**Background**
We supply FPV pilots and race clubs with ready-built quadcopters and spares. They want a compact five-inch quadcopter for racing and freestyle that is ready to fly once the pilot adds a battery, a camera and a video unit. Crashes are part of normal use, and most repairs are done in the field.

**Goals**
- Carry 0.35 kg: a 200 g battery and a 150 g action camera.
- Lift 11 N at each rotor in bursts.
- Weigh no more than 350 g without that payload.
- Leave at least 40 mm between the front propellers, so that the pilot's camera has a view ahead.
- After a crash that breaks the structure at one corner, be repaired with hand tools, without soldering, from one kind of spare that suits every corner.

**Constraints**
- 400 quadcopters a year.
- With the propellers turning, no more than 340 mm wide and 290 mm long.
- Supply: the pilot's four-cell lithium polymer pack, 14.8 V, with an XT60 connector. The connector is pulled by hand after each flight, with up to 50 N.
- The pack measures 76 x 36 mm on its base. A 20 mm strap holds it, and it must stay clear of the propellers.
- Propellers: 5 inch, three blades, held on an M5 thread.
- Electronics mount on M3 patterns of 30.5 x 30.5 mm and 20 x 20 mm. The pilot's video unit mounts on 20 x 20 mm with M2 screws.
- Pilots change motors, so other makes with M3 holes on circles from 16 to 19 mm must fit.
- Flown outdoors in dry weather, over grass and dust.

The designer's answer:

**What the brief asks in newtons**

I expect about 335 g without payload. With 350 g on board the weight is 0.685 kg x 9.81 = 6.7 N, or 1.7 N a rotor in a hover. Four rotors at 11 N give 44 N, 6.5 times the weight. The burst sizes the structure: each motor pulls up with 11 N, and the payload presses on its deck with 0.35 kg x 44 N / 0.685 kg = 22.5 N. Crash loads have no fixed figure, so I design for quick repair and test the rest.

**Where the rotors stand**

1. *A wide X.* The motors stand at (±88, ±66.5) mm, 221 mm apart on the diagonal. A square X with the same diagonal has 156 mm sides and leaves 29 mm between the front discs, which is too little. The wide X leaves 49 mm. Front and rear discs pass with 6 mm between them.

2. *Direct drive.* A geared motor would put a tooth mesh in the dust. An outrunner, with its magnets outside the coils, turns the propeller directly.

**A frame meant to break in one place**

3. *Four separate arms.* A one-piece X plate is simpler, but one broken corner then means moving all four motors. I use four loose arms with one flat outline. Turned round or over, it fits every corner.

4. *Forked roots.* Each arm ends in a fork, and the four forks close into a square ring. An arm has one screw of its own and shares one at each fork tip with its neighbour, so eight M3 screws hold all four.

5. *A plate on each side of the ring.* At full thrust, two rotors lift 22 N at 66.5 mm from the cross axis, or 730 N mm for each side of the ring. Where two fork tips meet, only the plates carry this. The bottom plate alone is 6.1 mm wide beside its screw hole and 2 mm thick: 730 / 4.1 mm³ = 180 MPa, which holds in flight but leaves little for a crash. A brace plate on top, 8 mm away between centres, turns the bending into push and pull. About the long axis the moment is larger, 22 x 88 / 2 = 970 N mm. That gives 121 N, or 12 MPa in the brace's 5.1 x 2 mm section.

6. *Arm section.* The beam is 8.5 mm wide and 6 mm thick. The worst place is 52 mm from the motor, just after it starts to widen: 11 N x 52 mm / 53 mm³ = 11 MPa. A 4 mm arm would also hold, but would bend 3.4 times as far.

7. *Carbon and epoxy laminate for plates and arms.* It breaks at around 600 MPa in bending, so flight loads leave a wide margin. It conducts, so bare pads and leads must not touch it, and it screens radio waves, so the aerial lies across the tail, clear of the plates.

**Boards that hang into the ring**

8. *The stack hangs from the top plate.* From the deck's underside to the bottom of the capacitor it is 20.4 mm deep, but only 12 mm lie between brace and top plate. On a closed floor at brace height, the deck and battery would have to rise by over 8 mm. I leave a 54 mm square window through brace, arms and bottom plate. The capacitor under the lower board hangs into it, and an iron reaches the motor pads from below.

9. *One standoff length.* All seven standoffs are 20 mm long and stand on the bottom plate. The middle four pass through arms and brace, and so locate them.

10. *Battery across the middle.* The strap goes through the slots at y = ±17.6. The pack's corner is then 69.7 mm from the nearest motor axis, and the blades reach 63.4 mm, so 6 mm stay free. The strap holds the pack fore and aft, but sideways only by its grip, and a slide of 9 mm would bring it into the blades. The deck is 62 mm wide there, 7 mm short of the pack at each end, so a tab on each side carries a printed stop, 1 mm from the pack. With the pack against a stop, 5.5 mm stay free. Ten times the pack's weight, 20 N at the stop's top, twists the side rail with 20 x 11 / 2 = 110 N mm each way, or 29 MPa; the laminate bears about 60 MPa in such shear. The stack screws are countersunk so that the pack lies flat. In the middle and rearmost slots the strap is only stowed: a pack there would stand in the rear discs.

**The motor**

11. *Torque.* At 2410 rpm/V the motor gives 3.96 mN m per ampere, or 0.131 N m at 33 A. At 25,000 rpm that is 340 W. Pushing 11 N through the disc takes at least 210 W, so the blades must reach 62 %. This is plausible, and is to be tested on a thrust stand.

12. *Thrust path.* The propeller pulls the shaft up. An E-clip and shim pass the pull to the lower bearing, whose outer ring bears on a step in the motor base. The shaft slides through both bearings, so with the clip off, the bell comes out by hand.

13. *Bell.* An aluminium cap with open spokes lets air to the coils. A steel ring closes the magnetic circuit, and teeth under the cap space the 14 magnets.

**The tail**

14. *One printed mount* slides over the tail standoff and holds plug, receiver and aerial. Two ribs in the plug's grooves take the 50 N pull at 50 / 51 mm² = 1 MPa. The plug sits 8.4 mm to one side, so a peg in a deck slot, 14 mm ahead, stops the mount turning: 50 x 8.4 / 14 = 30 N.

**How each piece is made**

- Plates and arms: routed from 2 and 6 mm sheet. At 400 sets a year no press tool is needed. Inside corners are 1.1 mm or more, for a 2 mm cutter.
- Motor base and bell cap: turned and milled from 7075 aluminium, then red anodised.
- Rotor ring: turned from mild steel tube and blackened.
- Shaft: turned from 420 stainless steel, hardened and ground.
- Tail mount and pack stops: printed in PA12 powder; the stops are tapped M3.
- Flight controller: assembled on an FR4 board.
- Bought: stators, magnets, bearings, propellers, standoffs, fasteners, strap, speed controller (45 A a motor), receiver, aerial and plugs.

**Order of assembly**

1. Press the bearings into the base and bond the stator on. Build and balance the bell, slide it in, and fit shim and clip.
2. Screw the standoffs to the bottom plate. Drop on arms and brace, and tighten the eight screws.
3. Screw on the motors.
4. Screw the pack stops to the top plate, hang the boards and tail mount under it, and screw the deck down.
5. Turn the frame over and solder the twelve motor leads through the window. They lie in an S, with slack to lift the deck by about 60 mm. Tie them to the arms.
6. Fit the propellers last.

To change an arm, cut its tie and take out four motor screws, eight arm screws and seven lower deck screws. The bottom plate comes off and the arm drops from its standoff. The leads stay soldered.

**Check against the brief**

- Payload 0.35 kg: met for strength, with 41 MPa in the top plate's side rails at full thrust, even if the pack rests on these alone. The need to be ready to fly is missed, as the pilot must add a mount for the action camera. A printed mount must come with the top plate; its place, clear of the discs and in balance, has to be worked out.
- 11 N a rotor: the structure holds it; the thrust is to be tested.
- Mass under 350 g: not shown yet. The estimate is 335 g, from 94 g of laminate, 228 g of other pieces and 13 g of leads. The 15 g in hand, only 4 %, must cover the camera's mount; to be weighed with it on before release.
- 40 mm between front propellers: met, 49 mm.
- Corner repair: met where only an arm breaks. That the plates outlast it isn't shown: the knock that breaks an arm can pull the brace with 600 x 88 / 2 / 8 = 3,300 N, or 320 MPa beside a nut hole. If a plate breaks first in the crash tests, it must be made wider there. For an arm, nineteen screws come out and need fresh threadlocker, and the cut cable tie must be replaced too. A tie and a small tube of medium threadlocker are therefore packed with each spare arm, so that the repair takes one kind of spare.
- 340 x 290 mm: met, 303 x 260 mm.
- 14.8 V and XT60: fits. Four motors at 33 A draw up to 132 A through a 60 A plug, so full throttle is for seconds only; heating is to be tested. The pilot can't be trusted to count those seconds, so the flight controller is set to cut the total back to 60 A after a burst, whose length the heating test sets before the first delivery.
- 50 N on the plug: ribs and peg hold, but repeated pulls are still open. The outer rib's 25 N reaches the standoff only through the mount's 1.5 mm floor and twists it with 25 x 8.8 = 220 N mm, or about 20 MPa. Printed PA12 bears roughly 28 MPa in shear, once. The floor must be thickened, or its fatigue life worked out, before release.
- Pack clear of propellers: met by 6 mm with the pack centred in the flight slots, and by 5.5 mm with it against a stop.
- M5 thread, board and video patterns: met, with M5 on the shaft and, in the top plate, 3.2 mm holes at 30.5 and 20 mm for M3 and 2.2 mm holes at 20 mm for M2.
- Other motors: met, by slots from 16 to 19 mm.
- Grass and dust: to be tested. The window leaves the boards open below, and grit can enter the motors' 0.2 mm air gap.
- Crashes: to be tested. A knock of about 600 N at a motor breaks an arm, and about 40 N at the top of a pack stop can crack the top plate's side rail. That is only twenty times the pack's weight, so the rail must be widened before these tests.
- 400 a year: the processes suit it; not costed.

The model that follows has no camera mount and no wider side rails yet, and its tail mount's floor is still open. These points hold up its release.

design.py (build123d, millimetres) builds the pieces and their assembly, and ends with product, the parts list, where each made piece names the folder of its shop programs. Its other words: bodies: what moves as one, the first standing still; joins: how the copies of a body hold; joints: a tree, each at 0 in the pose drawn; cables: drawn only; order: each copy with the way it comes from, and how far; show: about six seconds of the product at work; in_place: wound, tied or threaded where it sits; yearly: how many are made in a year; spec: the ratings, loads, sizes and flows of such a product; drives: what moves each axis; tools: tool points with their payload; balances: it walks, flies, swims or balances; tolerances: datums, sizes and fits that matter, by piece. Part 1 of 2:

FILE: design.py
import math

from build123d import *


# The nose points to -y. An outline is a row of arcs (x, y, radius) joined by tangents:
# a positive radius turns left, a negative one right, and 0 is a sharp corner.

# Screws
M3, M3_CORE, M3_PITCH, M3_CLEAR, M2_CLEAR = 3, 2.5, 0.5, 3.2, 2.2
CAP_HEAD_D, CAP_HEAD_H, CAP_KEY = 5.5, 3, 2.5
BUTTON_HEAD_D, BUTTON_HEAD_H, BUTTON_KEY = 5.7, 1.65, 2
DECK_SCREW_L, ARM_SCREW_L, MOTOR_SCREW_L, STACK_SCREW_L = 8, 12, 10, 22
SUNK_HEAD_D, SUNK_LAND = 5.5, 0.15  # small head, for a thin deck
NUT_FLATS, NUT_HEX_H, NUT_H, THIN_NUT_H = 5.5, 2.4, 4, 1.5
PRESS_NUT_D, PRESS_NUT_H, PRESS_NUT_SHANK = 5.6, 1.5, 4.2  # the shank is 4.7 over its knurl, which broaches the hole

# Decks and standoffs
PLATE_T, ARM_T = 2, 6
STANDOFF_D, STANDOFF_L, STANDOFF_THREAD, STANDOFF_CLEAR, STANDOFF_EDGE = 5, 20, 7.5, 5.2, 0.3  # 5 over the knurl's crests
KNURL_RIDGES, KNURL_DEPTH, KNURL_TWIST, KNURL_LAND = 14, 0.15, 180, 1
BOTTOM_Z = CAP_HEAD_H
ARM_Z = BOTTOM_Z + PLATE_T
BRACE_Z = MOTOR_Z = ARM_Z + ARM_T
TOP_Z = ARM_Z + STANDOFF_L
NOSE_POST, MID_POST, TAIL_POST, EAR_R = (13, -90.3), 28, (0, 72.2), 3.2
QUARTERS = [(-1, -1), (1, -1), (1, 1), (-1, 1)]  # front right, front left, rear left, rear right
MID_POSTS = [(sx * MID_POST, sy * MID_POST) for sx, sy in QUARTERS]
POSTS = [(-NOSE_POST[0], NOSE_POST[1]), NOSE_POST, *MID_POSTS, TAIL_POST]
CLAMP = 32.5  # the eight arm screws stand on a square of twice this size
CLAMP_SCREWS = [(i * CLAMP, j * CLAMP) for i in (-1, 0, 1) for j in (-1, 0, 1) if i or j]
WINDOW, WINDOW_R = 27, 7  # half width and corner of the open middle
CORNER_R = 1.1  # smallest inside corner of the decks

# Deck outlines, left halves from nose to tail
NOSE = [(0, -96, -10.6), (*NOSE_POST, EAR_R)]
PACK_STOP, PACK_STOP_R, PACK_STOP_H, PACK_STOP_PITCH = (7, 18), 3, 10, 10
PACK_STOP_X = 42.5  # leaves 1 mm at each end of a pack 76 long
STOP_SCREWS = [(sx * PACK_STOP_X, sy * PACK_STOP_PITCH / 2) for sx, sy in QUARTERS]
STOP_TAB = [(35.2, -13, -4), (43, -6, PACK_STOP_R), (43, 6, PACK_STOP_R), (35.2, 13, -4)]
TOP_SIDE = [(121.3, -86, -105), (MID_POST, -MID_POST, EAR_R), *STOP_TAB, (MID_POST, MID_POST, EAR_R), (64.3, 67.5, -50), (11, 65, 3)]
LOBE_R, BOSS_R, SCOOP = 5.5, 3.8, (74.4, 13, -40)
CLAMP_SIDE = [(CLAMP, -CLAMP, LOBE_R), (SCOOP[0], -SCOOP[1], SCOOP[2]), (CLAMP, 0, BOSS_R), SCOOP]
BOTTOM_SIDE = [(91.4, -88, -75), *CLAMP_SIDE, (CLAMP, CLAMP, LOBE_R), (37.4, 73, -34)]
TAIL = [(*TAIL_POST, EAR_R)]

# Deck openings
STACK_PITCH, SMALL_PITCH = 30.5, 20  # flight stack patterns 30.5 x 30.5 and 20 x 20
STACK_SINK_D = SUNK_HEAD_D + 2 * SUNK_LAND  # the stack's screws lie flush under the battery
VIDEO_Y, VIDEO_SINK_D, REAR_HOLES_Y = -53, 3.6, 42  # video unit pattern 20 x 20, M2
VENT_D, VENT_BAR = 14.6, 4
NOSE_TRIANGLE = [(1.6, -75), (7.8, -81.5), (7.8, -68.5)]
CHEEK_TRIANGLE = [(16.3, -60.5), (26.8, -40.8), (16.3, -46.3)]
SLOT_PITCH, STRAP_SLOT, SHORT_SLOT, ROUND_HOLE_D, SLOT_BOW = 17.6, (21, 3), (14.5, 4, 1.6), 6.2, 80
TAIL_SLOT, TAIL_SLOT_Y, TAIL_SLOT_PITCH = (23.6, 3.4), 54.5, 7.3
RAIL_WINDOW = [(18.3, 17, 9), (21.2, 23.9, 1.6), (16.6, 14, -3), (20.7, 9, 3)]  # rear half

# Arm; u runs outward along the beam from the motor's axis, v across it
MOTOR_X, MOTOR_Y, ARM_ANGLE, BEAM_W = 88, 66.5, 30, 8.5
SIDE_ARCH, END_ARCH, FLARE = (-47.5, 29), (-60.4, 42), (-22.5, 18)  # u and radius
PAD = [(-6.3, 6.3, 4.4), (-0.3, 21.7, -12), (13.2, 12.9, 1.6)]  # lobe, waist and prong
PAD_END = (22, 0, -12)
FORK_GAP, FORK_TIP = 0.1, 36.2
ROOT_SCREWS = [(CLAMP, CLAMP), (CLAMP, 0), (0, CLAMP)]  # each fork shares its screw with the next arm
MOTOR_PCD, MOTOR_PCD_MAX = 16, 19  # motor patterns 16 x 16 to 19 x 19, M3
PAD_HOLE_D = 8  # clears the shaft's clip

# Motor 2604; heights from the top of the arm
FOOT_H, FOOT_LOBE_R, FOOT_SCOOP = 3.5, 2.9, (11.2, 4)
BEARING_BORE, BEARING_D, BEARING_W, INNER_RING_D, OUTER_RING_BORE = 4, 9, 4, 5.6, 5.7  # 684
BEARING_SEAT, SEAT_LIMITS = BEARING_D - 0.01, [-0.009, 0.006]  # N7
JOURNAL_D = BEARING_BORE - 0.01  # slides through both inner rings, so that the bell goes in and out by hand
TUBE_D, TUBE_H, TUBE_STEP_D, SHOULDER_D, LEAD_IN = 10.96, 12.5, 8, 12.4, 0.3
STATOR_D, STATOR_H, STATOR_Z, STATOR_BORE, TEETH = 26, 4, 6.7, 11, 12
YOKE_D, TOOTH_W, SHOE_T, SLOT_MOUTH = 14, 2.6, 1, 1.4
COIL_R, COIL_W, COIL_H, COIL_TURNS, COIL_GROOVE = (7.3, 11.8), (3.4, 5.2), 7, 5, 0.5
BELL_D, RING_Z, RING_TOP = 31.2, 6.5, 11.8
RING_WALL = 1.2  # carries the magnets' flux below the steel's knee
RING_BORE = BELL_D - 2 * RING_WALL
MAGNETS, MAGNET_ARC, MAGNET_H, AIR_GAP, BOND = 14, 20, 4.1, 0.2, 0.03
SPIGOT_BORE, SPIGOT_H, PRESS = 27.2, 1, 0.03
COMB_H, COMB_D, COMB_PLAY = 1.2, RING_BORE - 0.2, 0.03  # teeth under the spigot space the magnets, with this play a side
PUTTY_T, PUTTY_H, PUTTY_ARC = 0.5, 1.2, 15  # balancing weight; its size and place differ from bell to bell
RIM_BORE, RIM_TOP, RIM_BEVEL, RIM_UNDER = 27.6, 13.5, 1.1, 12.4
HUB_D, HUB_Z, HUB_BORE, SPOKE_TOP, SEAT_Z = 10, 13.6, 5.5, 15.6, 17
VEES, VEE_ROOT, VEE_SPREAD, SPOKE_W, SPOKE_FILLET, WINDOW_LAND = 5, 5.6, 36, 1.3, 0.8, 0.2
STUD_D, STUD_PITCH, STUD_THREAD, STUD_BORE, STUD_BORE_L = 5, 0.8, 8.5, 2.5, 12
STUD_TOP = 30.5  # reaches into the lock nut's nylon ring, as it does once the nut is run home for flight
COLLAR_D, COLLAR_H, ABUTMENT_D, SHAFT_END = 7, 0.8, 5.4, -2
SHIM_T, CLIP_GROOVE, CLIP_D, CLIP_T, CLIP_PLAY = 0.3, 3.2, 7, 0.6, 0.05  # E-clip DIN 6799; a shim of 0.2 to 0.4 sets the end play
BELL_ANGLES = [61, 64, 1, 2]

# Propeller, 5 inch with three blades; 4.3 inch pitch along the line of no lift
# Rows: radius, trailing edge (y, z), leading edge (y, z), thickness, thickness at the edges, camber
PROP_HUB_D, PROP_HUB_H, PROP_BORE, PROP_DRAFT, BORE_DRAFT, BLADES = 13.5, 7, 5.1, 1, 0.6, 3
PROP_POCKET, PROP_POCKET_H, PROP_RIB = (4.4, 5.6), 5, 1.2  # cored from below
BLADE = [
    (4, (-5.0, 2.9), (5.0, 3.8), 5.4, 2.8, 0),
    (7, (-4.7, 2.4), (4.9, 4.3), 3.4, 1.2, 0.1),
    (10.5, (-5.5, 1.7), (5.8, 5.1), 2.3, 0.7, 0.4),
    (15, (-6.4, 1.1), (7.0, 6.0), 1.9, 0.7, 0.6),
    (21, (-6.8, 0.7), (7.7, 6.5), 1.6, 0.7, 0.7),
    (29, (-6.6, 0.7), (7.8, 6.2), 1.5, 0.7, 0.7),
    (38, (-6.0, 0.8), (7.2, 5.2), 1.4, 0.7, 0.6),
    (47, (-5.5, 1.0), (5.9, 4.3), 1.2, 0.6, 0.5),
    (55, (-5.1, 1.2), (4.0, 3.5), 1.0, 0.6, 0.4),
    (59.5, (-5.0, 1.4), (2.1, 3.1), 0.9, 0.6, 0.3),
    (62, (-4.9, 1.5), (0.2, 2.7), 0.8, 0.6, 0.2),
    (63.2, (-4.8, 1.6), (-2.2, 2.2), 0.7, 0.6, 0.1),
]
AEROFOIL = [(0, 0), (0.2, 0.55), (0.45, 0.92), (0.7, 1), (0.9, 0.6), (1, 0)]  # share of chord from the trailing edge, fullness
EDGE_ROUND, HUB_ROUND, ROOT_BLEND = 0.25, 0.6, 0.8
PROP_ANGLES = [14, 114, 30, 102]
LOCK_FLANGE_D, LOCK_FLANGE_H, LOCK_FLATS, LOCK_HEX_H, LOCK_H, LOCK_MOUTH = 10.6, 1, 8, 4.8, 7, 5.6

# Motor leads and their ties
LEAD_D, LEAD_PITCH = 1.7, 1.8
SLACK_AT, SLACK_BEND = (15.5, 30, 17), 7  # the leads' slack lies in an S inboard of each middle standoff: centre and radius of its first turn
SLEEVE, SLEEVE_WALL = (7.2, 3.2), 0.5
SLEEVE_RUN = [(-10.5, 3.6), (-17.5, 2.3), (-24.5, 1.6)]  # u and height over the arm
TIE_U, TIE_W, TIE_T, TIE_HEAD = -47.5, 2.5, 0.9, (4.4, 4, 4.2)

# Battery strap, as (y, z, radius) of its middle line.
# It is stowed in the middle and rearmost slots. For flight it goes through the pair at y = +-17.6, where a 76 x 36 pack clears all four discs by 6 mm.
STRAP_W, STRAP_T, STRAP_TIP_R, TAPE_T = 20, 1.5, 8, 0.5
BUCKLE_Y, BUCKLE_Z, BUCKLE_WIRE, BUCKLE_L, BUCKLE_H, BUCKLE_GAP = 42.5, 40, 2.5, 27, 7, 0.1
THREAD_D, SEAM_X, SEAM_STEP, TACK_D, TACK_UP = 0.8, 8, 3, 1.2, 1
FOLD_R = 1.5 * STRAP_T
FOLD_RISE = BUCKLE_H / 2 + (FOLD_R - STRAP_T / 2 - BUCKLE_WIRE / 2)
LOOP = (16, 40.4, 20)
REAR_SLOT_Y, UNDER_PLATE = 2 * SLOT_PITCH, TOP_Z + 0.6
STRAP = [
    (39.6, 29, 0),
    (BUCKLE_Y, BUCKLE_Z - FOLD_RISE, FOLD_R),
    (REAR_SLOT_Y + 3, 28.5, 3),
    (REAR_SLOT_Y - FOLD_R, UNDER_PLATE, -FOLD_R),
    (FOLD_R, UNDER_PLATE, -FOLD_R),
    (-FOLD_R, 27.4, FOLD_R),
    (*LOOP[:2], -LOOP[2]),
    (BUCKLE_Y, BUCKLE_Z + BUCKLE_H / 2, BUCKLE_WIRE / 2 + TAPE_T + STRAP_T / 2),
    (28, 44, 16),
    (*LOOP[:2], LOOP[2] + STRAP_T + 2 * TAPE_T),
    (-7, 35, 0),
]
RISING, STEP, TIP = 5, 8, 9  # the straights at which the strap leaves the deck, its facing ends, and it ends itself

# Board stack under the top plate, with its four screws and its plugs
BOARD_W, BOARD_T, BOARD_R, BOARD_HOLE = 37, 1.6, 3.2, 4
GROMMET_D, GROMMET_SHORT, GROMMET_LONG = 6, 1.5, 3  # the long flanges meet between the boards
FC_Z = TOP_Z - THIN_NUT_H - GROMMET_SHORT - BOARD_T
ESC_Z = FC_Z - 2 * GROMMET_LONG - BOARD_T
ESC_TAB, BATTERY_PAD, SOLDER_H = (16, 7), (5, 6), 0.4
TAB_Y = (BOARD_W + ESC_TAB[1]) / 2
PHASE_PAD, PHASE_AT, PHASE_PITCH = (3, 2), (16.5, 6.5), 3
FET, FET_PITCH, FET_X = (3.3, 3.3, 1), 3.8, (8, 12)
SOCKET_DEPTH, SOCKET_H, SOCKET_WALL, PLUG_OUT, PLUG_GRIP = 4.3, 2.9, 0.5, 1.5, 0.04  # JST SH, 1 mm pitch
HARNESS_WAYS, RADIO_WAYS, VIDEO_WAYS, SIGNAL_D = 8, 4, 6, 0.7
SOCKET_OUT, RADIO_Y, VIDEO_SOCKET_Y = 17.9, 6, -4.5  # the harness leaves at the front, radio and video at the right
USB_Y = -7  # at the left, where a plug passes beside the arm screw
CAPACITOR_D, CAPACITOR_L, CAPACITOR_Y, CAPACITOR_LEAD, CAPACITOR_PITCH = 8, 20, -4, 0.6, 3.5
BED, BED_T = (6.5, 16, 2), 0.2  # adhesive between the board and the can, and its least thickness
CAPACITOR_DROP = BED_T + CAPACITOR_D / 2

# Tail mount with battery plug, receiver and aerial; x and y from the tail standoff
XT60, XT60_PITCH, XT60_KEY, XT60_WALL = (15.6, 16, 8.1), 7.2, 2.4, 0.8  # XT60, male
XT60_CUP, XT60_PIN_D, XT60_GROOVE = (4.4, 4.5), 3.5, (3, 2, 0.8)  # sleeved solder cups; the grip groove's place, width and depth
MOUNT_D, MOUNT_PLAY, MOUNT_WALL, MOUNT_SIDE, MOUNT_FRONT, MOUNT_PEG, MOUNT_EDGE = 8, 0.2, 1.5, 2, 3.6, (3, 1.8), 0.4
MOUNT_BORE, MOUNT_H = STANDOFF_D + 2 * MOUNT_PLAY, STANDOFF_L - MOUNT_PLAY
PLUG_X, PLUG_Y = 8.4, -12
PLUG_Z = TOP_Z - MOUNT_PLAY - XT60[0] / 2
BATTERY_LEAD_D, BATTERY_LEAD_Z = 3.4, 19.5  # the leads pass between the rear arm screw and the strap
AERIAL_L, AERIAL_D, AERIAL_HUB, AERIAL_STEM, AERIAL_GRIP, COAX_D = 62, 1.5, 9, (3.6, 12), 0.2, 1.1  # half a wave at 2.4 GHz
AERIAL_Y, AERIAL_Z, EYE_Z = 6, 6, (9, 17)
RECEIVER, RECEIVER_Y, RECEIVER_Z, COAX_SOCKET, COAX_AT = (11, 11, 1.8), -10, 16.5, 2, 3.5

ON_BASE = (Align.CENTER, Align.CENTER, Align.MIN)
HANGING = (Align.CENTER, Align.CENTER, Align.MAX)


def tangents(arcs):
    """The straight from each arc to the next: its start, end and heading."""
    runs = []
    for (xa, ya, ra), (xb, yb, rb) in zip(arcs, arcs[1:]):
        heading = math.atan2(yb - ya, xb - xa) + math.asin((ra - rb) / math.hypot(xb - xa, yb - ya))
        right = Vector(math.sin(heading), -math.cos(heading))
        runs.append((Vector(xa, ya) + right * ra, Vector(xb, yb) + right * rb, heading))
    return runs


def chain(arcs, closed=False):
    runs = tangents(arcs + arcs[:1] * closed)
    with BuildLine() as line:
        for start, end, _ in runs:
            Line(start, end)
        for (_, end, heading), (start, _, _) in zip(runs, runs[1:] + runs[:1] * closed):
            if (start - end).length > 1e-6:
                TangentArc(end, start, tangent=(math.cos(heading), math.sin(heading)))
    return line.line


def outline(arcs):
    with BuildSketch() as sketch:
        with BuildLine():
            add(chain(arcs, closed=True))
        make_face()
    return sketch.sketch


def both_sides(half):
    """A closed row of arcs from its half at +x, which starts and ends on the middle line."""
    return half + [(-x, y, r) for x, y, r in half[-2:0:-1]]


def turned(x, y, angle):
    point = Vector(x, y).rotate(Axis.Z, angle)
    return point.X, point.Y


def on_arm(u, v):
    """A point of the rear left arm in the frame's x and y."""
    x, y = turned(u, v, ARM_ANGLE)
    return MOTOR_X + x, MOTOR_Y + y


def from_frame(x, y):
    """A point of the frame in the rear left arm's u and v."""
    return turned(x - MOTOR_X, y - MOTOR_Y, -ARM_ANGLE)


def bowed_slot(length, width):
    end, side = length / 2 - CORNER_R, SLOT_BOW - width / 2
    return outline([(end, 0, CORNER_R), (0, -side, SLOT_BOW), (-end, 0, CORNER_R), (0, side, SLOT_BOW)])


def triangle_pair(corners):
    with BuildSketch() as pair:
        Polygon(*corners, align=None)
        fillet(pair.vertices(), CORNER_R)
        mirror(about=Plane.YZ)
    return pair.sketch


def nose_openings():
    """Two opposed triangles and the split round vent under the video unit, alike in both decks."""
    with BuildSketch() as openings:
        with Locations((0, VIDEO_Y)):
            Circle(VENT_D / 2)
            Rectangle(VENT_BAR, VENT_D, mode=Mode.SUBTRACT)
        fillet(openings.vertices().filter_by(lambda v: abs(v.X) < VENT_BAR), CORNER_R)
        add(triangle_pair(NOSE_TRIANGLE))
    return openings.sketch


def revolved(profile):
    """The section for a piece turned about z, from (diameter, z) corners."""
    with BuildSketch(Plane.XZ) as section:
        with BuildLine():
            Polyline(*[(d / 2, z) for d, z in profile], close=True)
        make_face()
    return section.sketch


# Frame

def make_top_plate():
    with BuildPart() as plate:
        with BuildSketch():
            add(outline(both_sides(NOSE + TOP_SIDE + TAIL)))
            add(nose_openings(), mode=Mode.SUBTRACT)
            rail_window = outline(RAIL_WINDOW + [(x, -y, r) for x, y, r in RAIL_WINDOW[::-1]])
            with PolarLocations(0, 2):
                add(rail_window, mode=Mode.SUBTRACT)
            strap_slot, tail_slot = bowed_slot(*STRAP_SLOT), bowed_slot(*TAIL_SLOT)
            with GridLocations(0, SLOT_PITCH, 1, 5):
                add(strap_slot, mode=Mode.SUBTRACT)
            with GridLocations(0, 3 * SLOT_PITCH, 1, 2):
                RectangleRounded(*SHORT_SLOT, mode=Mode.SUBTRACT)
            with Locations((0, TAIL_SLOT_Y)), GridLocations(TAIL_SLOT_PITCH, 0, 4, 1):
                add(tail_slot, rotation=90, mode=Mode.SUBTRACT)
        extrude(amount=PLATE_T)
        with GridLocations(0, SLOT_PITCH, 1, 2):
            Hole(ROUND_HOLE_D / 2)
        with Locations(*POSTS, *STOP_SCREWS):
            Hole(M3_CLEAR / 2)
        with GridLocations(SMALL_PITCH, SMALL_PITCH, 2, 2):
            Hole(M3_CLEAR / 2)
        with Locations((0, 0, PLATE_T)), GridLocations(STACK_PITCH, STACK_PITCH, 2, 2):
            CounterSinkHole(M3_CLEAR / 2, STACK_SINK_D / 2, counter_sink_angle=90)
        with Locations((0, VIDEO_Y - SMALL_PITCH / 2)), GridLocations(SMALL_PITCH, 0, 2, 1):
            Hole(M2_CLEAR / 2)
        with Locations((0, VIDEO_Y + SMALL_PITCH / 2, PLATE_T)), GridLocations(SMALL_PITCH, 0, 2, 1):
            CounterSinkHole(M2_CLEAR / 2, VIDEO_SINK_D / 2, counter_sink_angle=90)
    return plate.part


def make_bottom_plate():
    with BuildPart() as plate:
        with BuildSketch():
            add(outline(both_sides(NOSE + BOTTOM_SIDE + TAIL)))
            RectangleRounded(2 * WINDOW, 2 * WINDOW, WINDOW_R, mode=Mode.SUBTRACT)
            add(nose_openings(), mode=Mode.SUBTRACT)
            add(triangle_pair(CHEEK_TRIANGLE), mode=Mode.SUBTRACT)
        extrude(amount=PLATE_T)
        with Locations(*POSTS, *CLAMP_SCREWS):
            Hole(M3_CLEAR / 2)
        with Locations((0, VIDEO_Y - SMALL_PITCH / 2)), GridLocations(SMALL_PITCH, 0, 2, 1):
            Hole(M2_CLEAR / 2)
        with Locations((0, VIDEO_Y + SMALL_PITCH / 2), (0, REAR_HOLES_Y)), GridLocations(SMALL_PITCH, 0, 2, 1):
            Hole(M3_CLEAR / 2)
    return plate.part


def make_brace_plate():
    with BuildPart() as plate:
        with BuildSketch():
            add(outline([(*turned(x, y, 90 * side), r) for side in range(4) for x, y, r in CLAMP_SIDE]))
            RectangleRounded(2 * WINDOW, 2 * WINDOW, WINDOW_R, mode=Mode.SUBTRACT)
        extrude(amount=PLATE_T)
        with Locations(*MID_POSTS):
            Hole(STANDOFF_CLEAR / 2)
        with Locations(*CLAMP_SCREWS):
            Hole(PRESS_NUT_SHANK / 2)
    return plate.part


def make_arm():
    """The rear left arm, about its motor's axis; turned round or over, it serves at all four corners."""
    def beside_beam(u, radius, side):
        return u, side * (BEAM_W / 2 + radius), -radius

    fork = [(FORK_GAP, FORK_TIP, 0), (FORK_GAP, WINDOW, 0), (WINDOW - WINDOW_R, WINDOW - WINDOW_R, -WINDOW_R), (WINDOW, FORK_GAP, 0), (FORK_TIP, FORK_GAP, 0)]
    with BuildPart() as arm:
        with BuildSketch():
            add(outline([
                *[(*from_frame(x, y), r) for x, y, r in fork], beside_beam(*SIDE_ARCH, -1), beside_beam(*FLARE, -1),
                *[(u, -v, r) for u, v, r in PAD], PAD_END, *PAD[::-1], beside_beam(*FLARE, 1), beside_beam(*END_ARCH, 1)]))
            with PolarLocations((MOTOR_PCD + MOTOR_PCD_MAX) / 4, 4, 45):
                SlotCenterToCenter((MOTOR_PCD_MAX - MOTOR_PCD) / 2, M3_CLEAR, mode=Mode.SUBTRACT)
        extrude(amount=ARM_T / 2, both=True)
        Hole(PAD_HOLE_D / 2)
        with Locations(*[from_frame(x, y) for x, y in ROOT_SCREWS]):
            Hole(M3_CLEAR / 2)
        with Locations(from_frame(MID_POST, MID_POST)):
            Hole(STANDOFF_CLEAR / 2)
    return arm.part


def make_standoff():
    with BuildPart() as standoff:
        with Locations((0, 0, 0), (0, 0, STANDOFF_L - KNURL_LAND)):
            Cylinder(STANDOFF_D / 2, KNURL_LAND, align=ON_BASE)
        ends = standoff.edges().filter_by(GeomType.CIRCLE).group_by(Axis.Z)
        chamfer(ends[0] + ends[-1], STANDOFF_EDGE)
        with BuildSketch(mode=Mode.PRIVATE) as knurl:
            Polygon(*[turned(STANDOFF_D / 2 - 0.01 - KNURL_DEPTH * (k % 2), 0, k * 180 / KNURL_RIDGES) for k in range(2 * KNURL_RIDGES)], align=None)
        with Locations((0, 0, KNURL_LAND)):
            add(Solid.extrude_linear_with_rotation(knurl.sketch.face(), (0, 0, 0), (0, 0, STANDOFF_L - 2 * KNURL_LAND), KNURL_TWIST))
        Hole(M3_CORE / 2)
        with Locations((0, 0, 0), (0, 0, STANDOFF_L - STANDOFF_THREAD)):
            Cylinder(M3 / 2, STANDOFF_THREAD, align=ON_BASE, mode=Mode.SUBTRACT)
    return standoff.part


def make_pack_stop():
    """Stands on a tab of the top plate and keeps the battery from sliding sideways into the blades."""
    with BuildPart() as stop:
        with BuildSketch():
            RectangleRounded(*PACK_STOP, PACK_STOP_R)
        extrude(amount=PACK_STOP_H)
        fillet(stop.edges().group_by(Axis.Z)[-1], 1)
        with GridLocations(0, PACK_STOP_PITCH, 1, 2):
            Hole(M3 / 2)
    return stop.part


def make_tail_mount():
    """Slides over the tail standoff and pegs into a slot of the top plate, which shuts the battery plug in its pocket."""
    width, length, height = XT60
    pocket_w, pocket_h, shoulder = height + 2 * MOUNT_PLAY, width + 2 * MOUNT_PLAY, PLUG_Y - MOUNT_PLAY
    groove_at, groove_w, groove_depth = XT60_GROOVE
    eye_bore = AERIAL_STEM[0] - AERIAL_GRIP
    with BuildPart() as mount:
        with BuildSketch(), Locations((MOUNT_SIDE, shoulder - MOUNT_FRONT)):
            RectangleRounded(PLUG_X + pocket_w / 2 + MOUNT_WALL - MOUNT_SIDE, MOUNT_FRONT - shoulder, 1, align=Align.MIN)
        extrude(amount=-pocket_h - MOUNT_WALL)
        Cylinder(MOUNT_D / 2, MOUNT_H, align=HANGING)
        with Locations((0, AERIAL_Y, EYE_Z[0] - TOP_Z)):
            Cylinder(eye_bore / 2 + MOUNT_WALL, EYE_Z[1] - EYE_Z[0], align=ON_BASE)
        with BuildSketch():
            with Locations((PLUG_X, shoulder)):
                Rectangle(pocket_w, length, align=(Align.CENTER, Align.MIN))
                Rectangle(XT60_CUP[0] + 2 * MOUNT_PLAY, length)
            with Locations((PLUG_X, PLUG_Y + groove_at)), GridLocations(pocket_w, 0, 2, 1):  # ribs in the plug's grooves
                Rectangle(2 * groove_depth, groove_w - 2 * MOUNT_PLAY, mode=Mode.SUBTRACT)
        extrude(amount=-pocket_h, mode=Mode.SUBTRACT)
        chamfer(mount.edges().group_by(Axis.Z)[-1].filter_by(Axis.Y).filter_by(lambda e: math.isclose(abs(e.center().X - PLUG_X), pocket_w / 2)), MOUNT_EDGE)
        with Locations((TAIL_SLOT_PITCH / 2, shoulder - MOUNT_FRONT / 2)):
            Cylinder(MOUNT_PEG[0] / 2, MOUNT_PEG[1], align=ON_BASE)
        chamfer(mount.edges().group_by(Axis.Z)[-1], MOUNT_EDGE)
        for y, z, bore in ((0, -MOUNT_H, MOUNT_BORE), (AERIAL_Y, EYE_Z[0] - TOP_Z, eye_bore)):
            with Locations(Pos(0, y, z) * Rot(180, 0, 0)):
                CounterSinkHole(bore / 2, bore / 2 + MOUNT_EDGE, counter_sink_angle=90)
    return mount.part


# Motor

def foot_outline():
    scoop_at, scoop_r = FOOT_SCOOP
    return outline([arc for angle in range(0, 360, 90) for arc in (
        (*turned(scoop_at, 0, angle), -scoop_r), (*turned(MOTOR_PCD / 2, 0, angle + 45), FOOT_LOBE_R))])


def make_motor_base():
    with BuildPart() as base:
        extrude(foot_outline(), amount=FOOT_H)
        Cylinder(SHOULDER_D / 2, STATOR_Z, align=ON_BASE)
        Cylinder(TUBE_D / 2, TUBE_H, align=ON_BASE)
        Hole(TUBE_STEP_D / 2)
        with Locations((0, 0, 0), (0, 0, TUBE_H - BEARING_W)):
            Cylinder(BEARING_SEAT / 2, BEARING_W, align=ON_BASE, mode=Mode.SUBTRACT)
        rims = base.edges().filter_by(GeomType.CIRCLE).group_by(Axis.Z)
        chamfer(rims[-1] + rims[0].filter_by(lambda e: math.isclose(e.radius, BEARING_SEAT / 2)), LEAD_IN)
        with PolarLocations(MOTOR_PCD / 2, 4, 45):
            Hole(M3 / 2)
    return base.part


def make_stator_core():
    with BuildPart() as core:
        with BuildSketch():
            Circle(STATOR_D / 2)
            Circle(STATOR_D / 2 - SHOE_T, mode=Mode.SUBTRACT)
            with PolarLocations(STATOR_D / 2, TEETH, 180 / TEETH):
                Rectangle(4 * SHOE_T, SLOT_MOUTH, mode=Mode.SUBTRACT)
            with PolarLocations(0, TEETH):
                Rectangle((STATOR_D - SHOE_T) / 2, TOOTH_W, align=(Align.MIN, Align.CENTER))
            Circle(YOKE_D / 2)
            Circle(STATOR_BORE / 2, mode=Mode.SUBTRACT)
        extrude(amount=STATOR_H)
    return core.part


def make_stator_winding():
    with BuildPart() as coil:
        for step in range(2 * COIL_TURNS + 1):
            share, groove = step / (2 * COIL_TURNS), COIL_GROOVE * (1 - step % 2)
            with BuildSketch(Plane.YZ.offset(COIL_R[0] + share * (COIL_R[1] - COIL_R[0]))):
                SlotOverall(COIL_H - groove, COIL_W[0] + share * (COIL_W[1] - COIL_W[0]) - groove, rotation=90)
        loft(ruled=True)
        Box(STATOR_D, TOOTH_W, STATOR_H, mode=Mode.SUBTRACT)
    with BuildPart() as winding:
        with Locations((0, 0, STATOR_H / 2)), PolarLocations(0, TEETH):
            add(coil.part)
        with BuildSketch(Plane.XY.offset(-COIL_GROOVE)):  # the wires from coil to coil
            Circle(COIL_R[0] + 0.3)
            Circle(COIL_R[0] - 0.5, mode=Mode.SUBTRACT)
        extrude(amount=-COIL_GROOVE)
    return winding.part


def make_lead_sleeve():
    with BuildPart() as sleeve:
        for wall, mode in ((0, Mode.ADD), (SLEEVE_WALL, Mode.SUBTRACT)):
            for u, z in SLEEVE_RUN:
                with BuildSketch(Plane.YZ.offset(u)), Locations((0, z)):
                    SlotOverall(SLEEVE[0] - 2 * wall, SLEEVE[1] - 2 * wall)
            loft(mode=mode)
    return sleeve.part


def bell_windows():
    """The openings between five V-shaped pairs of spokes."""
    with BuildSketch() as windows:
        Circle(RIM_BORE / 2 - WINDOW_LAND - SPOKE_FILLET)
        Circle(HUB_D / 2 + WINDOW_LAND + SPOKE_FILLET, mode=Mode.SUBTRACT)
        for spread in (VEE_SPREAD, -VEE_SPREAD):
            with PolarLocations(VEE_ROOT, VEES), Locations(Rot(0, 0, spread) * Pos(-SPOKE_W, 0)):
                Rectangle(BELL_D / 2, SPOKE_W + 2 * SPOKE_FILLET, align=(Align.MIN, Align.CENTER), mode=Mode.SUBTRACT)
        offset(amount=SPOKE_FILLET)
    return windows.sketch


def comb_gap():
    """Half the angle between two teeth of the comb."""
    return MAGNET_ARC / 2 + math.degrees(COMB_PLAY / (SPIGOT_BORE / 2))


def make_bell_cap():
    spigot_d, spigot_z = RING_BORE + PRESS, RING_TOP - SPIGOT_H
    with BuildPart() as tooth:
        section = revolved([(SPIGOT_BORE, spigot_z - COMB_H), (COMB_D, spigot_z - COMB_H), (COMB_D, spigot_z), (SPIGOT_BORE, spigot_z)])
        revolve(section, Axis.Z, 360 / MAGNETS - 2 * comb_gap())
    with BuildPart() as cap:
        revolve(revolved([
            (HUB_BORE + 2 * LEAD_IN, HUB_Z), (HUB_D, HUB_Z), (SPIGOT_BORE, RIM_UNDER), (SPIGOT_BORE, spigot_z),
            (COMB_D, spigot_z), (spigot_d, spigot_z + LEAD_IN), (spigot_d, RING_TOP), (BELL_D, RING_TOP),
            (BELL_D, RIM_TOP - RIM_BEVEL), (BELL_D - 2 * RIM_BEVEL, RIM_TOP), (RIM_BORE, RIM_TOP), (HUB_D, SPOKE_TOP),
            (HUB_D, SEAT_Z), (HUB_BORE, SEAT_Z), (HUB_BORE, HUB_Z + LEAD_IN),
        ]), Axis.Z)
        extrude(bell_windows(), amount=SEAT_Z, mode=Mode.SUBTRACT)
        with PolarLocations(0, MAGNETS, MAGNET_ARC / 2 + comb_gap()):
            add(tooth.part)
    return cap.part


def make_rotor_ring():
    with BuildPart() as ring:
        Cylinder(BELL_D / 2, RING_TOP - RING_Z, align=ON_BASE)
        Hole(RING_BORE / 2)
    return ring.part


def make_magnet():
    inner, outer = STATOR_D + 2 * AIR_GAP, RING_BORE - 2 * BOND
    with BuildPart() as magnet:
        revolve(revolved([(inner, 0), (outer, 0), (outer, MAGNET_H), (inner, MAGNET_H)]), Axis.Z, MAGNET_ARC)
    return magnet.part


def make_balancing_putty():
    inner = SPIGOT_BORE - 2 * PUTTY_T
    with BuildPart() as putty:
        revolve(revolved([(inner, 0), (SPIGOT_BORE, 0), (SPIGOT_BORE, PUTTY_H), (inner, PUTTY_H)]), Axis.Z, PUTTY_ARC)
    return putty.part


def make_motor_shaft():
    """Hardened and tempered to 34 HRC, then ground on the journal and the cap's seat."""
    groove_w, seat_d, seat_top = CLIP_T + CLIP_PLAY, HUB_BORE + PRESS, SEAT_Z - LEAD_IN
    with BuildPart() as shaft:
        revolve(revolved([
            (0, SHAFT_END), (JOURNAL_D - 2 * LEAD_IN, SHAFT_END), (JOURNAL_D, SHAFT_END + LEAD_IN),
            (JOURNAL_D, TUBE_H), (ABUTMENT_D, TUBE_H), (ABUTMENT_D, HUB_Z - COLLAR_H), (COLLAR_D, HUB_Z - COLLAR_H),
            (COLLAR_D, HUB_Z), (seat_d, HUB_Z), (seat_d, seat_top - LEAD_IN), (STUD_D, seat_top),
            (STUD_D, STUD_TOP - 0.5), (STUD_D - 1, STUD_TOP), (0, STUD_TOP),
        ]), Axis.Z)
        with Locations((0, 0, -SHIM_T)):
            Cylinder(JOURNAL_D / 2, groove_w, align=HANGING, mode=Mode.SUBTRACT)
            Cylinder(CLIP_GROOVE / 2, groove_w, align=HANGING)
        with Locations((0, 0, STUD_TOP)):
            Cylinder(STUD_BORE / 2, STUD_BORE_L, align=HANGING, mode=Mode.SUBTRACT)
    return shaft.part


def make_ring(bore, outside, width):
    with BuildPart() as ring:
        Cylinder(outside / 2, width, align=ON_BASE)
        Hole(bore / 2)
    return ring.part


def make_shaft_clip():
    with BuildPart() as clip:
        with BuildSketch():
            Circle(CLIP_D / 2)
            Circle(CLIP_GROOVE / 2, mode=Mode.SUBTRACT)
            Rectangle(CLIP_D, 0.85 * CLIP_GROOVE, align=(Align.MIN, Align.CENTER), mode=Mode.SUBTRACT)
        extrude(amount=CLIP_T)
    return clip.part


# Propeller

def blade_line(row, side):
    """Points across a blade from trailing to leading edge: its back (side 1), middle (0) or face (-1)."""
    radius, (y0, z0), (y1, z1), thickness, edge, camber = row
    return [(radius, y0 + share * (y1 - y0),
             z0 + share * (z1 - z0) + full * camber + side * (edge + full * (thickness - edge)) / 2)
            for share, full in AEROFOIL]


def blade_section(row):
    back, middle, face = (blade_line(row, side) for side in (1, 0, -1))
    with BuildLine() as section:
        Spline(*back)
        ThreePointArc(back[-1], Vector(middle[-1]) + (0, EDGE_ROUND, 0), face[-1])
        Spline(*face[::-1])
        ThreePointArc(face[0], Vector(middle[0]) - (0, EDGE_ROUND, 0), back[0])
    return Face(section.wire())


def make_propeller_ccw():
    """Lifts when it turns anticlockwise, seen from above."""
    with BuildPart() as blade:
        loft([blade_section(row) for row in BLADE])
    with BuildPart() as prop:
        with BuildSketch():
            Circle(PROP_HUB_D / 2)
        extrude(amount=PROP_HUB_H, taper=PROP_DRAFT)
        fillet(prop.edges().group_by(Axis.Z)[-1], HUB_ROUND)
        with PolarLocations(0, BLADES):
            add(blade.part)
        fillet(prop.edges(Select.NEW).filter_by(GeomType.BSPLINE), ROOT_BLEND)
        with BuildSketch(Plane.XY.offset(PROP_HUB_H)):
            Circle(PROP_BORE / 2)
        extrude(amount=-PROP_HUB_H, taper=-BORE_DRAFT, mode=Mode.SUBTRACT)
        with BuildSketch():
            Circle(PROP_POCKET[1])
            Circle(PROP_POCKET[0], mode=Mode.SUBTRACT)
            with PolarLocations(0, BLADES):
                Rectangle(PROP_HUB_D, PROP_RIB, align=(Align.MIN, Align.CENTER), mode=Mode.SUBTRACT)
        extrude(amount=PROP_POCKET_H, taper=PROP_DRAFT, mode=Mode.SUBTRACT)
    return prop.part


def make_propeller_cw():
    with BuildPart() as prop:
        add(make_propeller_ccw())
        mirror(about=Plane.XZ, mode=Mode.REPLACE)
    return prop.part


def make_propeller_nut():
    with BuildPart() as nut:
        with BuildSketch():
            RegularPolygon(LOCK_FLATS / 2, 6, major_radius=False)
        extrude(amount=LOCK_HEX_H)
        Cone(LOCK_FLATS / 2 + 1.5 * LOCK_HEX_H, LOCK_FLATS / 2 - 0.1, LOCK_HEX_H, align=ON_BASE, mode=Mode.INTERSECT)
        Cylinder(LOCK_FLATS / 2 - 0.2, LOCK_H, align=ON_BASE)
        fillet(nut.edges().group_by(Axis.Z)[-1], 0.8)
        revolve(revolved([(0, 0), (LOCK_FLANGE_D, 0), (LOCK_FLANGE_D, LOCK_FLANGE_H), (0, 3.5 * LOCK_FLANGE_H)]), Axis.Z)
        with Locations((0, 0, LOCK_H)):
            CounterBoreHole(STUD_D / 2, LOCK_MOUTH / 2, 0.6)
    return nut.part


# Strap and ties

def strap_stretch(first, last):
    """The strap's arcs from the start of one straight to just inside another."""
    runs = tangents(STRAP)
    start, end = runs[first][0], runs[last][0] + (runs[last][1] - runs[last][0]).normalized() * 0.5
    return [(start.X, start.Y, 0), *STRAP[first + 1:last + 1], (end.X, end.Y, 0)]


def band(arcs, near, far):
    """The section of a layer between two distances from the strap's middle line; positive is the battery's side."""
    faces = [[(y, z, r + offset) for y, z, r in arcs] for offset in (near, far)]
    one, other = (tangents(face) for face in faces)
    with BuildSketch(Plane.YZ) as section:
        with BuildLine():
            for face in faces:
                add(chain(face))
            Line(one[0][0], other[0][0])
            Line(one[-1][1], other[-1][1])
        make_face()
    return section.sketch


def tip_corners(layer, thickness):
    return layer.edges().filter_by(lambda e: math.isclose(e.length, thickness, abs_tol=1e-4) and e.center().Y < -FOLD_R)


def make_battery_strap():
    with BuildPart() as strap:
        extrude(band(STRAP, STRAP_T / 2, -STRAP_T / 2), amount=STRAP_W / 2, both=True)
        fillet(tip_corners(strap, STRAP_T), STRAP_TIP_R)
    return strap.part


def make_strap_facing():
    """The rubbered weave that grips the battery; beyond the buckle it lies outside."""
    with BuildPart() as facing:
        extrude(band(strap_stretch(RISING, STEP), STRAP_T / 2, STRAP_T / 2 + TAPE_T), amount=STRAP_W / 2, both=True)
    return facing.part


def make_loop_tape():
    """Pile from the deck, over the battery and through the buckle, so that the tail holds wherever it lands."""
    with BuildPart() as tape:
        extrude(band(strap_stretch(RISING, STEP), -STRAP_T / 2, -STRAP_T / 2 - TAPE_T), amount=STRAP_W / 2, both=True)
    return tape.part


def make_hook_tape():
    """Under the whole tail, from the end of the pile to the tip."""
    with BuildPart() as tape:
        extrude(band(strap_stretch(RISING, STEP)[-1:] + STRAP[TIP:], -STRAP_T / 2, -STRAP_T / 2 - TAPE_T), amount=STRAP_W / 2, both=True)
        fillet(tip_corners(tape, TAPE_T), STRAP_TIP_R)
    return tape.part


def make_buckle():
    with BuildPart() as buckle:
        with BuildSketch(Plane.XZ, mode=Mode.PRIVATE) as eye:
            SlotOverall(BUCKLE_L, BUCKLE_H)
        with BuildSketch(Plane.YZ), Locations((0, BUCKLE_H / 2)):
            Circle(BUCKLE_WIRE / 2)
        sweep(path=eye.sketch.wire())
        Box(BUCKLE_GAP, BUCKLE_H, BUCKLE_H, align=HANGING, mode=Mode.SUBTRACT)  # the ends butt inside the sewn eye
    return buckle.part


def make_cable_tie():
    """Drawn tight round the beam and three leads; x runs along the arm."""
    half, over = BEAM_W / 2, ARM_T + LEAD_D / 2
    bundle = [(half, 0, 0), (half, ARM_T, 0), (LEAD_PITCH, over, LEAD_D / 2), (-LEAD_PITCH, over, LEAD_D / 2), (-half, ARM_T, 0), (-half, 0, 0)]
    with BuildPart() as tie:
        with BuildSketch(Plane.YZ):
            add(outline([(v, z, r + TIE_T) for v, z, r in bundle]))
            add(outline([(v, z, r + 0.03) for v, z, r in bundle]), mode=Mode.SUBTRACT)
        extrude(amount=TIE_W / 2, both=True)
        with Locations((0, half + TIE_T / 2, 1)):
            Box(*TIE_HEAD, align=(Align.CENTER, Align.MIN, Align.CENTER))
        fillet(tie.edges().filter_by(Axis.Y).group_by(Axis.Y)[-1], 0.6)
        with BuildSketch(tie.faces().sort_by(Axis.Y)[-1]):
            Rectangle(TIE_W, TIE_W)
        extrude(amount=-TIE_T, mode=Mode.SUBTRACT)
    return tie.part


# Screws and nuts

def make_cap_screw(length):
    with BuildPart() as screw:
        Cylinder(CAP_HEAD_D / 2, CAP_HEAD_H, align=ON_BASE)
        chamfer(screw.edges().group_by(Axis.Z)[-1], 0.3)
        Cylinder(M3 / 2, length, align=HANGING)
        chamfer(screw.edges().group_by(Axis.Z)[0], 0.35)
        with BuildSketch(Plane.XY.offset(CAP_HEAD_H)):
            RegularPolygon(CAP_KEY / 2, 6, major_radius=False)
        extrude(amount=-1.6, mode=Mode.SUBTRACT)
    return screw.part


def make_button_screw(length):
    with BuildPart() as screw:
        with BuildSketch(Plane.XZ):
            with BuildLine():
                Polyline((1.3, BUTTON_HEAD_H), (0, BUTTON_HEAD_H), (0, -length), (M3 / 2, -length), (M3 / 2, 0), (BUTTON_HEAD_D / 2, 0), (BUTTON_HEAD_D / 2, 0.3))
                RadiusArc((BUTTON_HEAD_D / 2, 0.3), (1.3, BUTTON_HEAD_H), -3.2)
            make_face()
        revolve(axis=Axis.Z)
        with BuildSketch(Plane.XY.offset(BUTTON_HEAD_H)):
            RegularPolygon(BUTTON_KEY / 2, 6, major_radius=False)
        extrude(amount=-1.1, mode=Mode.SUBTRACT)
    return screw.part


def make_stack_screw():
    with BuildPart() as screw:
        revolve(revolved([
            (0, 0), (SUNK_HEAD_D, 0), (SUNK_HEAD_D, -SUNK_LAND), (M3, -SUNK_LAND - (SUNK_HEAD_D - M3) / 2), (M3, -STACK_SCREW_L), (0, -STACK_SCREW_L),
        ]), Axis.Z)
        chamfer(screw.edges().group_by(Axis.Z)[0].filter_by(GeomType.CIRCLE), 0.35)
        with BuildSketch():
            RegularPolygon(BUTTON_KEY / 2, 6, major_radius=False)
        extrude(amount=-1.1, mode=Mode.SUBTRACT)
    return screw.part


def make_clamp_nut():
    with BuildPart() as nut:
        with BuildSketch():
            RegularPolygon(NUT_FLATS / 2, 6, major_radius=False)
        extrude(amount=THIN_NUT_H)
        Hole(M3 / 2)
    return nut.part


def make_stack_nut():
    with BuildPart() as nut:
        with BuildSketch():
            RegularPolygon(NUT_FLATS / 2, 6, major_radius=False)
        extrude(amount=NUT_HEX_H)
        Cylinder(NUT_FLATS / 2 - 0.15, NUT_H, align=ON_BASE)
        chamfer(nut.edges().group_by(Axis.Z)[-1], 0.4)
        Hole(M3 / 2)
    return nut.part


def make_press_nut():
    with BuildPart() as nut:
        Cylinder(PRESS_NUT_D / 2, PRESS_NUT_H, align=ON_BASE)
        chamfer(nut.edges().group_by(Axis.Z)[-1], 0.3)
        Cylinder(PRESS_NUT_SHANK / 2, PRESS_NUT_H, align=HANGING)
        Hole(M3 / 2)
    return nut.part


# Electronics

def make_flight_controller():
    with BuildPart() as board:
        with BuildSketch():
            RectangleRounded(BOARD_W, BOARD_W, BOARD_R)
        extrude(amount=BOARD_T)
        with GridLocations(STACK_PITCH, STACK_PITCH, 2, 2):
            Hole(BOARD_HOLE / 2)
    return board.part

def make_speed_controller():
    """The motor pads face down, so that an iron reaches them through the open belly; the battery pads go through the board."""
    with BuildPart() as esc:
        add(make_flight_controller())
        with Locations((0, TAB_Y)):
            Box(*ESC_TAB, BOARD_T, align=ON_BASE)
        for x in FET_X:  # six transistors a motor
            with Locations((0, 0, BOARD_T)), GridLocations(2 * x, FET_PITCH, 2, 6):
                Box(*FET, align=ON_BASE)
        with GridLocations(18, 6, 2, 4):  # processors and gate drivers
            Box(4, 4, FET[2], align=HANGING)
        with GridLocations(2 * PHASE_AT[0], 2 * PHASE_AT[1], 2, 2), GridLocations(0, PHASE_PITCH, 1, 3):
            Box(*PHASE_PAD, SOLDER_H, align=HANGING)
        with Locations((0, TAB_Y, BOARD_T / 2)), GridLocations(XT60_PITCH, 0, 2, 1):
            Box(*BATTERY_PAD, BOARD_T + 2 * SOLDER_H)
    return esc.part


def make_grommet():
    """The board lies on z = 0, the short flange below it."""
    with BuildPart() as grommet:
        Cylinder(GROMMET_D / 2, GROMMET_SHORT, align=HANGING)
        Cylinder(BOARD_HOLE / 2, BOARD_T, align=ON_BASE)
        with Locations((0, 0, BOARD_T)):
            Cylinder(GROMMET_D / 2, GROMMET_LONG, align=ON_BASE)
        Hole(M3 / 2 + 0.05)
    return grommet.part


def make_socket(ways):
    """Side-entry socket; its mouth lies on y = 0 and faces -y."""
    with BuildPart() as socket:
        Box(ways + 2, SOCKET_DEPTH, SOCKET_H, align=(Align.CENTER, Align.MIN, Align.MIN))
        with Locations((0, 0, SOCKET_WALL)):
            Box(ways + 1, SOCKET_DEPTH - 1, SOCKET_H - 2 * SOCKET_WALL, align=(Align.CENTER, Align.MIN, Align.MIN), mode=Mode.SUBTRACT)
    return socket.part


def make_plug(ways):
    with BuildPart() as plug:
        with Locations((0, 0, SOCKET_H / 2)):
            Box(ways + 1 + PLUG_GRIP, SOCKET_DEPTH - 1, SOCKET_H - 2 * SOCKET_WALL, align=(Align.CENTER, Align.MIN, Align.CENTER))
            Box(ways + 2, PLUG_OUT, SOCKET_H - 0.2, align=(Align.CENTER, Align.MAX, Align.CENTER))
    return plug.part


def make_capacitor():
    """Lies along y under the speed controller, with one leg spread to each battery pad."""
    reach = TAB_Y - CAPACITOR_Y
    with BuildPart() as capacitor:
        with BuildSketch(Plane.XZ):
            Circle(CAPACITOR_D / 2)
        extrude(amount=-CAPACITOR_L)
        fillet(capacitor.edges().filter_by(GeomType.CIRCLE), 0.6)
        for side in (-1, 1):
            root, pad = side * CAPACITOR_PITCH / 2, side * XT60_PITCH / 2
            with BuildLine():
                FilletPolyline((root, CAPACITOR_L, 0), (root, CAPACITOR_L + 2, 0), (pad, reach, 0), (pad, reach, CAPACITOR_DROP - SOLDER_H), radius=1)
            with BuildSketch(Plane.XZ.offset(-CAPACITOR_L)), Locations((root, 0)):
                Circle(CAPACITOR_LEAD / 2)
            sweep()
    return capacitor.part


def make_capacitor_bed():
    with BuildPart() as bed:
        Box(*BED, align=HANGING)
        with Locations((0, 0, -CAPACITOR_DROP)):
            Cylinder(CAPACITOR_D / 2, CAPACITOR_L, rotation=(90, 0, 0), mode=Mode.SUBTRACT)
    return bed.part


def make_battery_plug():
    """XT60, male: two pins in a keyed shroud that opens toward +y."""
    width, length, height = XT60
    groove_at, groove_w, groove_depth = XT60_GROOVE
    with BuildPart() as plug:
        for wall, depth, mode in ((0, length, Mode.ADD), (XT60_WALL, length / 2, Mode.SUBTRACT)):
            with BuildSketch(Plane.XZ.offset(-length)) as shroud:
                Rectangle(width - 2 * wall, height - 2 * wall)
                chamfer(shroud.vertices().group_by(Axis.X)[0], XT60_KEY)
            extrude(amount=depth, mode=mode)
        with Locations((0, groove_at, height / 2), (0, groove_at, -height / 2)):
            Box(width, groove_w, 2 * groove_depth, mode=Mode.SUBTRACT)
        for d, reach in ((XT60_PIN_D, 1 - length), XT60_CUP):
            with BuildSketch(Plane.XZ), GridLocations(XT60_PITCH, 0, 2, 1):
                Circle(d / 2)
            extrude(amount=reach)
    return plug.part


def make_receiver():
    with BuildPart() as receiver:
        Box(*RECEIVER, align=ON_BASE)
        with Locations((COAX_AT, -COAX_AT, RECEIVER[2])):
            Cylinder(COAX_SOCKET / 2, COAX_SOCKET, align=ON_BASE)  # U.FL, with the aerial's plug on it
    return receiver.part


def make_aerial():
    """A dipole along x, with a moulded stem that stands up from its middle."""
    with BuildPart() as aerial:
        Cylinder(AERIAL_D / 2, AERIAL_L, rotation=(0, 90, 0))
        Box(AERIAL_HUB, AERIAL_STEM[0] + 0.4, 2 * AERIAL_D)
        Cylinder(AERIAL_STEM[0] / 2, AERIAL_STEM[1], align=ON_BASE)
        chamfer(aerial.edges().group_by(Axis.Z)[-1], 0.4)
    return aerial.part


# Places
HEADINGS = [math.degrees(math.atan2(sy * math.sin(math.radians(ARM_ANGLE)), sx * math.cos(math.radians(ARM_ANGLE)))) for sx, sy in QUARTERS]
AXES = [Pos(sx * MOTOR_X, sy * MOTOR_Y, MOTOR_Z) for sx, sy in QUARTERS]
MOTORS = [axis * Rot(0, 0, heading) for axis, heading in zip(AXES, HEADINGS)]
BELLS = [axis * Rot(0, 0, angle) for axis, angle in zip(AXES, BELL_ANGLES)]
PROPS = [axis * Pos(0, 0, SEAT_Z) * Rot(0, 0, angle) for axis, angle in zip(AXES, PROP_ANGLES)]
ARM_TURNS = [Rot(0, 0, 180), Rot(180, 0, 0), Rot(0, 0, 0), Rot(0, 180, 0)]
MOTOR_HOLES = [turned(MOTOR_PCD / 2, 0, angle) for angle in range(45, 360, 90)]
STACK_HOLES = [(sx * STACK_PITCH / 2, sy * STACK_PITCH / 2) for sx, sy in QUARTERS]
UPSIDE_DOWN = Rot(0, 180, 0)
HARNESS_ENDS = [Pos(0, -SOCKET_OUT, z) * UPSIDE_DOWN for z in (FC_Z, ESC_Z)]
RADIO_END, VIDEO_END = (Pos(-SOCKET_OUT, y, FC_Z) * Rot(0, 0, -90) * UPSIDE_DOWN for y in (RADIO_Y, VIDEO_SOCKET_Y))
TAIL_END = Pos(*TAIL_POST)
MAGNET_Z = RING_TOP - SPIGOT_H - MAGNET_H

if __name__ == "__main__":
    arm, standoff, pack_stop, press_nut, tie = make_arm(), make_standoff(), make_pack_stop(), make_press_nut(), make_cable_tie()
    deck_screw, arm_screw, motor_screw = make_cap_screw(DECK_SCREW_L), make_cap_screw(ARM_SCREW_L), make_button_screw(MOTOR_SCREW_L)
    base, core, winding, sleeve = make_motor_base(), make_stator_core(), make_stator_winding(), make_lead_sleeve()
    cap, rotor_ring, magnet, putty, shaft = make_bell_cap(), make_rotor_ring(), make_magnet(), make_balancing_putty(), make_motor_shaft()
    inner_ring, outer_ring = make_ring(BEARING_BORE, INNER_RING_D, BEARING_W), make_ring(OUTER_RING_BORE, BEARING_D, BEARING_W)
    shim, clip = make_ring(BEARING_BORE + 0.05, ABUTMENT_D, SHIM_T), make_shaft_clip()
    clockwise, anticlockwise, prop_nut = make_propeller_cw(), make_propeller_ccw(), make_propeller_nut()
    stack_screw, clamp_nut, stack_nut, grommet = make_stack_screw(), make_clamp_nut(), make_stack_nut(), make_grommet()
    harness_socket, harness_plug = make_socket(HARNESS_WAYS), make_plug(HARNESS_WAYS)
    assembly = Compound(children=[
        Pos(0, 0, BOTTOM_Z) * make_bottom_plate(),  # Bottom plate-1
        *[Pos(0, 0, ARM_Z + ARM_T / 2) * turn * Pos(MOTOR_X, MOTOR_Y) * Rot(0, 0, ARM_ANGLE) * arm for turn in ARM_TURNS],  # Arm
        Pos(0, 0, BRACE_Z) * make_brace_plate(),  # Brace plate-1
        Pos(0, 0, TOP_Z) * make_top_plate(),  # Top plate-1
        *[Pos(x, y, ARM_Z) * standoff for x, y in POSTS],  # Standoff
        *[Pos(x, y, BOTTOM_Z) * UPSIDE_DOWN * deck_screw for x, y in POSTS],  # Deck screw
        *[Pos(x, y, TOP_Z + PLATE_T) * deck_screw for x, y in POSTS],  # Deck screw
        *[Pos(x, y, BRACE_Z + PLATE_T) * press_nut for x, y in CLAMP_SCREWS],  # Press nut
        *[Pos(x, y, BOTTOM_Z) * UPSIDE_DOWN * arm_screw for x, y in CLAMP_SCREWS],  # Arm screw
        *[motor * base for motor in MOTORS],  # Motor base
        *[motor * Pos(x, y, -ARM_T) * UPSIDE_DOWN * motor_screw for motor in MOTORS for x, y in MOTOR_HOLES],  # Motor screw
        *[Pos(x, y, TOP_Z) * UPSIDE_DOWN * motor_screw for x, y in STOP_SCREWS],  # Motor screw
        *[Pos(side * PACK_STOP_X, 0, TOP_Z + PLATE_T) * pack_stop for side in (-1, 1)],  # Pack stop
        *[motor * Pos(0, 0, STATOR_Z) * core for motor in MOTORS],  # Stator core
        *[motor * Pos(0, 0, STATOR_Z) * winding for motor in MOTORS],  # Stator winding
        *[motor * sleeve for motor in MOTORS],  # Lead sleeve
        *[axis * Pos(0, 0, z) * outer_ring for axis in AXES for z in (0, TUBE_H - BEARING_W)],  # Bearing outer ring
        *[axis * Pos(0, 0, z) * inner_ring for axis in AXES for z in (0, TUBE_H - BEARING_W)],  # Bearing inner ring
        *[bell * cap for bell in BELLS],  # Bell cap
        *[bell * Pos(0, 0, RING_Z) * rotor_ring for bell in BELLS],  # Rotor ring
        *[bell * Pos(0, 0, MAGNET_Z) * Rot(0, 0, k * 360 / MAGNETS) * magnet for bell in BELLS for k in range(0, MAGNETS, 2)],  # Magnet north
        *[bell * Pos(0, 0, MAGNET_Z) * Rot(0, 0, k * 360 / MAGNETS) * magnet for bell in BELLS for k in range(1, MAGNETS, 2)],  # Magnet south
        *[bell * Pos(0, 0, RIM_UNDER - PUTTY_H - 0.1) * putty for bell in BELLS],  # Balancing putty
        *[axis * shaft for axis in AXES],  # Motor shaft
        *[axis * Pos(0, 0, -SHIM_T) * shim for axis in AXES],  # Shaft shim
        *[axis * Pos(0, 0, -SHIM_T - CLIP_T) * clip for axis in AXES],  # Shaft clip
        *[prop * clockwise for prop in PROPS[0::2]],  # Propeller CW
        *[prop * anticlockwise for prop in PROPS[1::2]],  # Propeller CCW
        *[prop * Pos(0, 0, PROP_HUB_H) * prop_nut for prop in PROPS],  # Propeller nut
        *[motor * Pos(TIE_U, 0, -ARM_T) * Rot(0, 0, 90 - 90 * sx * sy) * tie for motor, (sx, sy) in zip(MOTORS, QUARTERS)],  # Cable tie
        make_battery_strap(),  # Battery strap-1
        make_strap_facing(),  # Strap facing-1
        make_loop_tape(),  # Loop tape-1
        make_hook_tape(),  # Hook tape-1
        Pos(0, BUCKLE_Y, BUCKLE_Z) * make_buckle(),  # Buckle-1
        Pos(0, 0, FC_Z + BOARD_T) * UPSIDE_DOWN * make_flight_controller(),  # Flight controller-1
        Pos(0, 0, ESC_Z) * make_speed_controller(),  # Speed controller-1
        *[Pos(x, y, FC_Z + BOARD_T) * UPSIDE_DOWN * grommet for x, y in STACK_HOLES],  # Grommet
        *[Pos(x, y, ESC_Z) * grommet for x, y in STACK_HOLES],  # Grommet
        *[Pos(x, y, TOP_Z + PLATE_T) * stack_screw for x, y in STACK_HOLES],  # Stack screw
        *[Pos(x, y, TOP_Z) * UPSIDE_DOWN * clamp_nut for x, y in STACK_HOLES],  # Clamp nut
        *[Pos(x, y, ESC_Z - GROMMET_SHORT) * UPSIDE_DOWN * stack_nut for x, y in STACK_HOLES],  # Stack nut
        *[end * harness_socket for end in HARNESS_ENDS],  # Harness socket
        *[end * harness_plug for end in HARNESS_ENDS],  # Harness plug
        RADIO_END * make_socket(RADIO_WAYS),  # Radio socket-1
        RADIO_END * make_plug(RADIO_WAYS),  # Radio plug-1
        VIDEO_END * make_socket(VIDEO_WAYS),  # Video socket-1
        Pos(0, CAPACITOR_Y, ESC_Z - CAPACITOR_DROP) * make_capacitor(),  # Capacitor-1
        Pos(0, CAPACITOR_Y + CAPACITOR_L / 2, ESC_Z) * make_capacitor_bed(),  # Capacitor bed-1
        TAIL_END * Pos(0, 0, TOP_Z) * make_tail_mount(),  # Tail mount-1
        TAIL_END * Pos(PLUG_X, PLUG_Y, PLUG_Z) * Rot(0, -90, 0) * make_battery_plug(),  # Battery plug-1
        TAIL_END * Pos(MOUNT_SIDE, RECEIVER_Y, RECEIVER_Z) * Rot(0, -90, 0) * make_receiver(),  # Receiver-1
        TAIL_END * Pos(0, AERIAL_Y, AERIAL_Z) * make_aerial(),  # Aerial-1
    ])


def copies(name, first, count):
    return [f"{name}-{first + k}" for k in range(count)]


def made(folder, material, finish, **more):
    return {"folder": folder, "material": material, "finish": finish, **more}


def bought(name, material, finish, grams, **more):
    return {"bought": name, "material": material, "finish": finish, "grams": grams, **more}


def thread(male, d, pitch, start, end, at=(0, 0)):
    return {"male": male, "d": d, "pitch": pitch, "from": [*at, start], "to": [*at, end]}
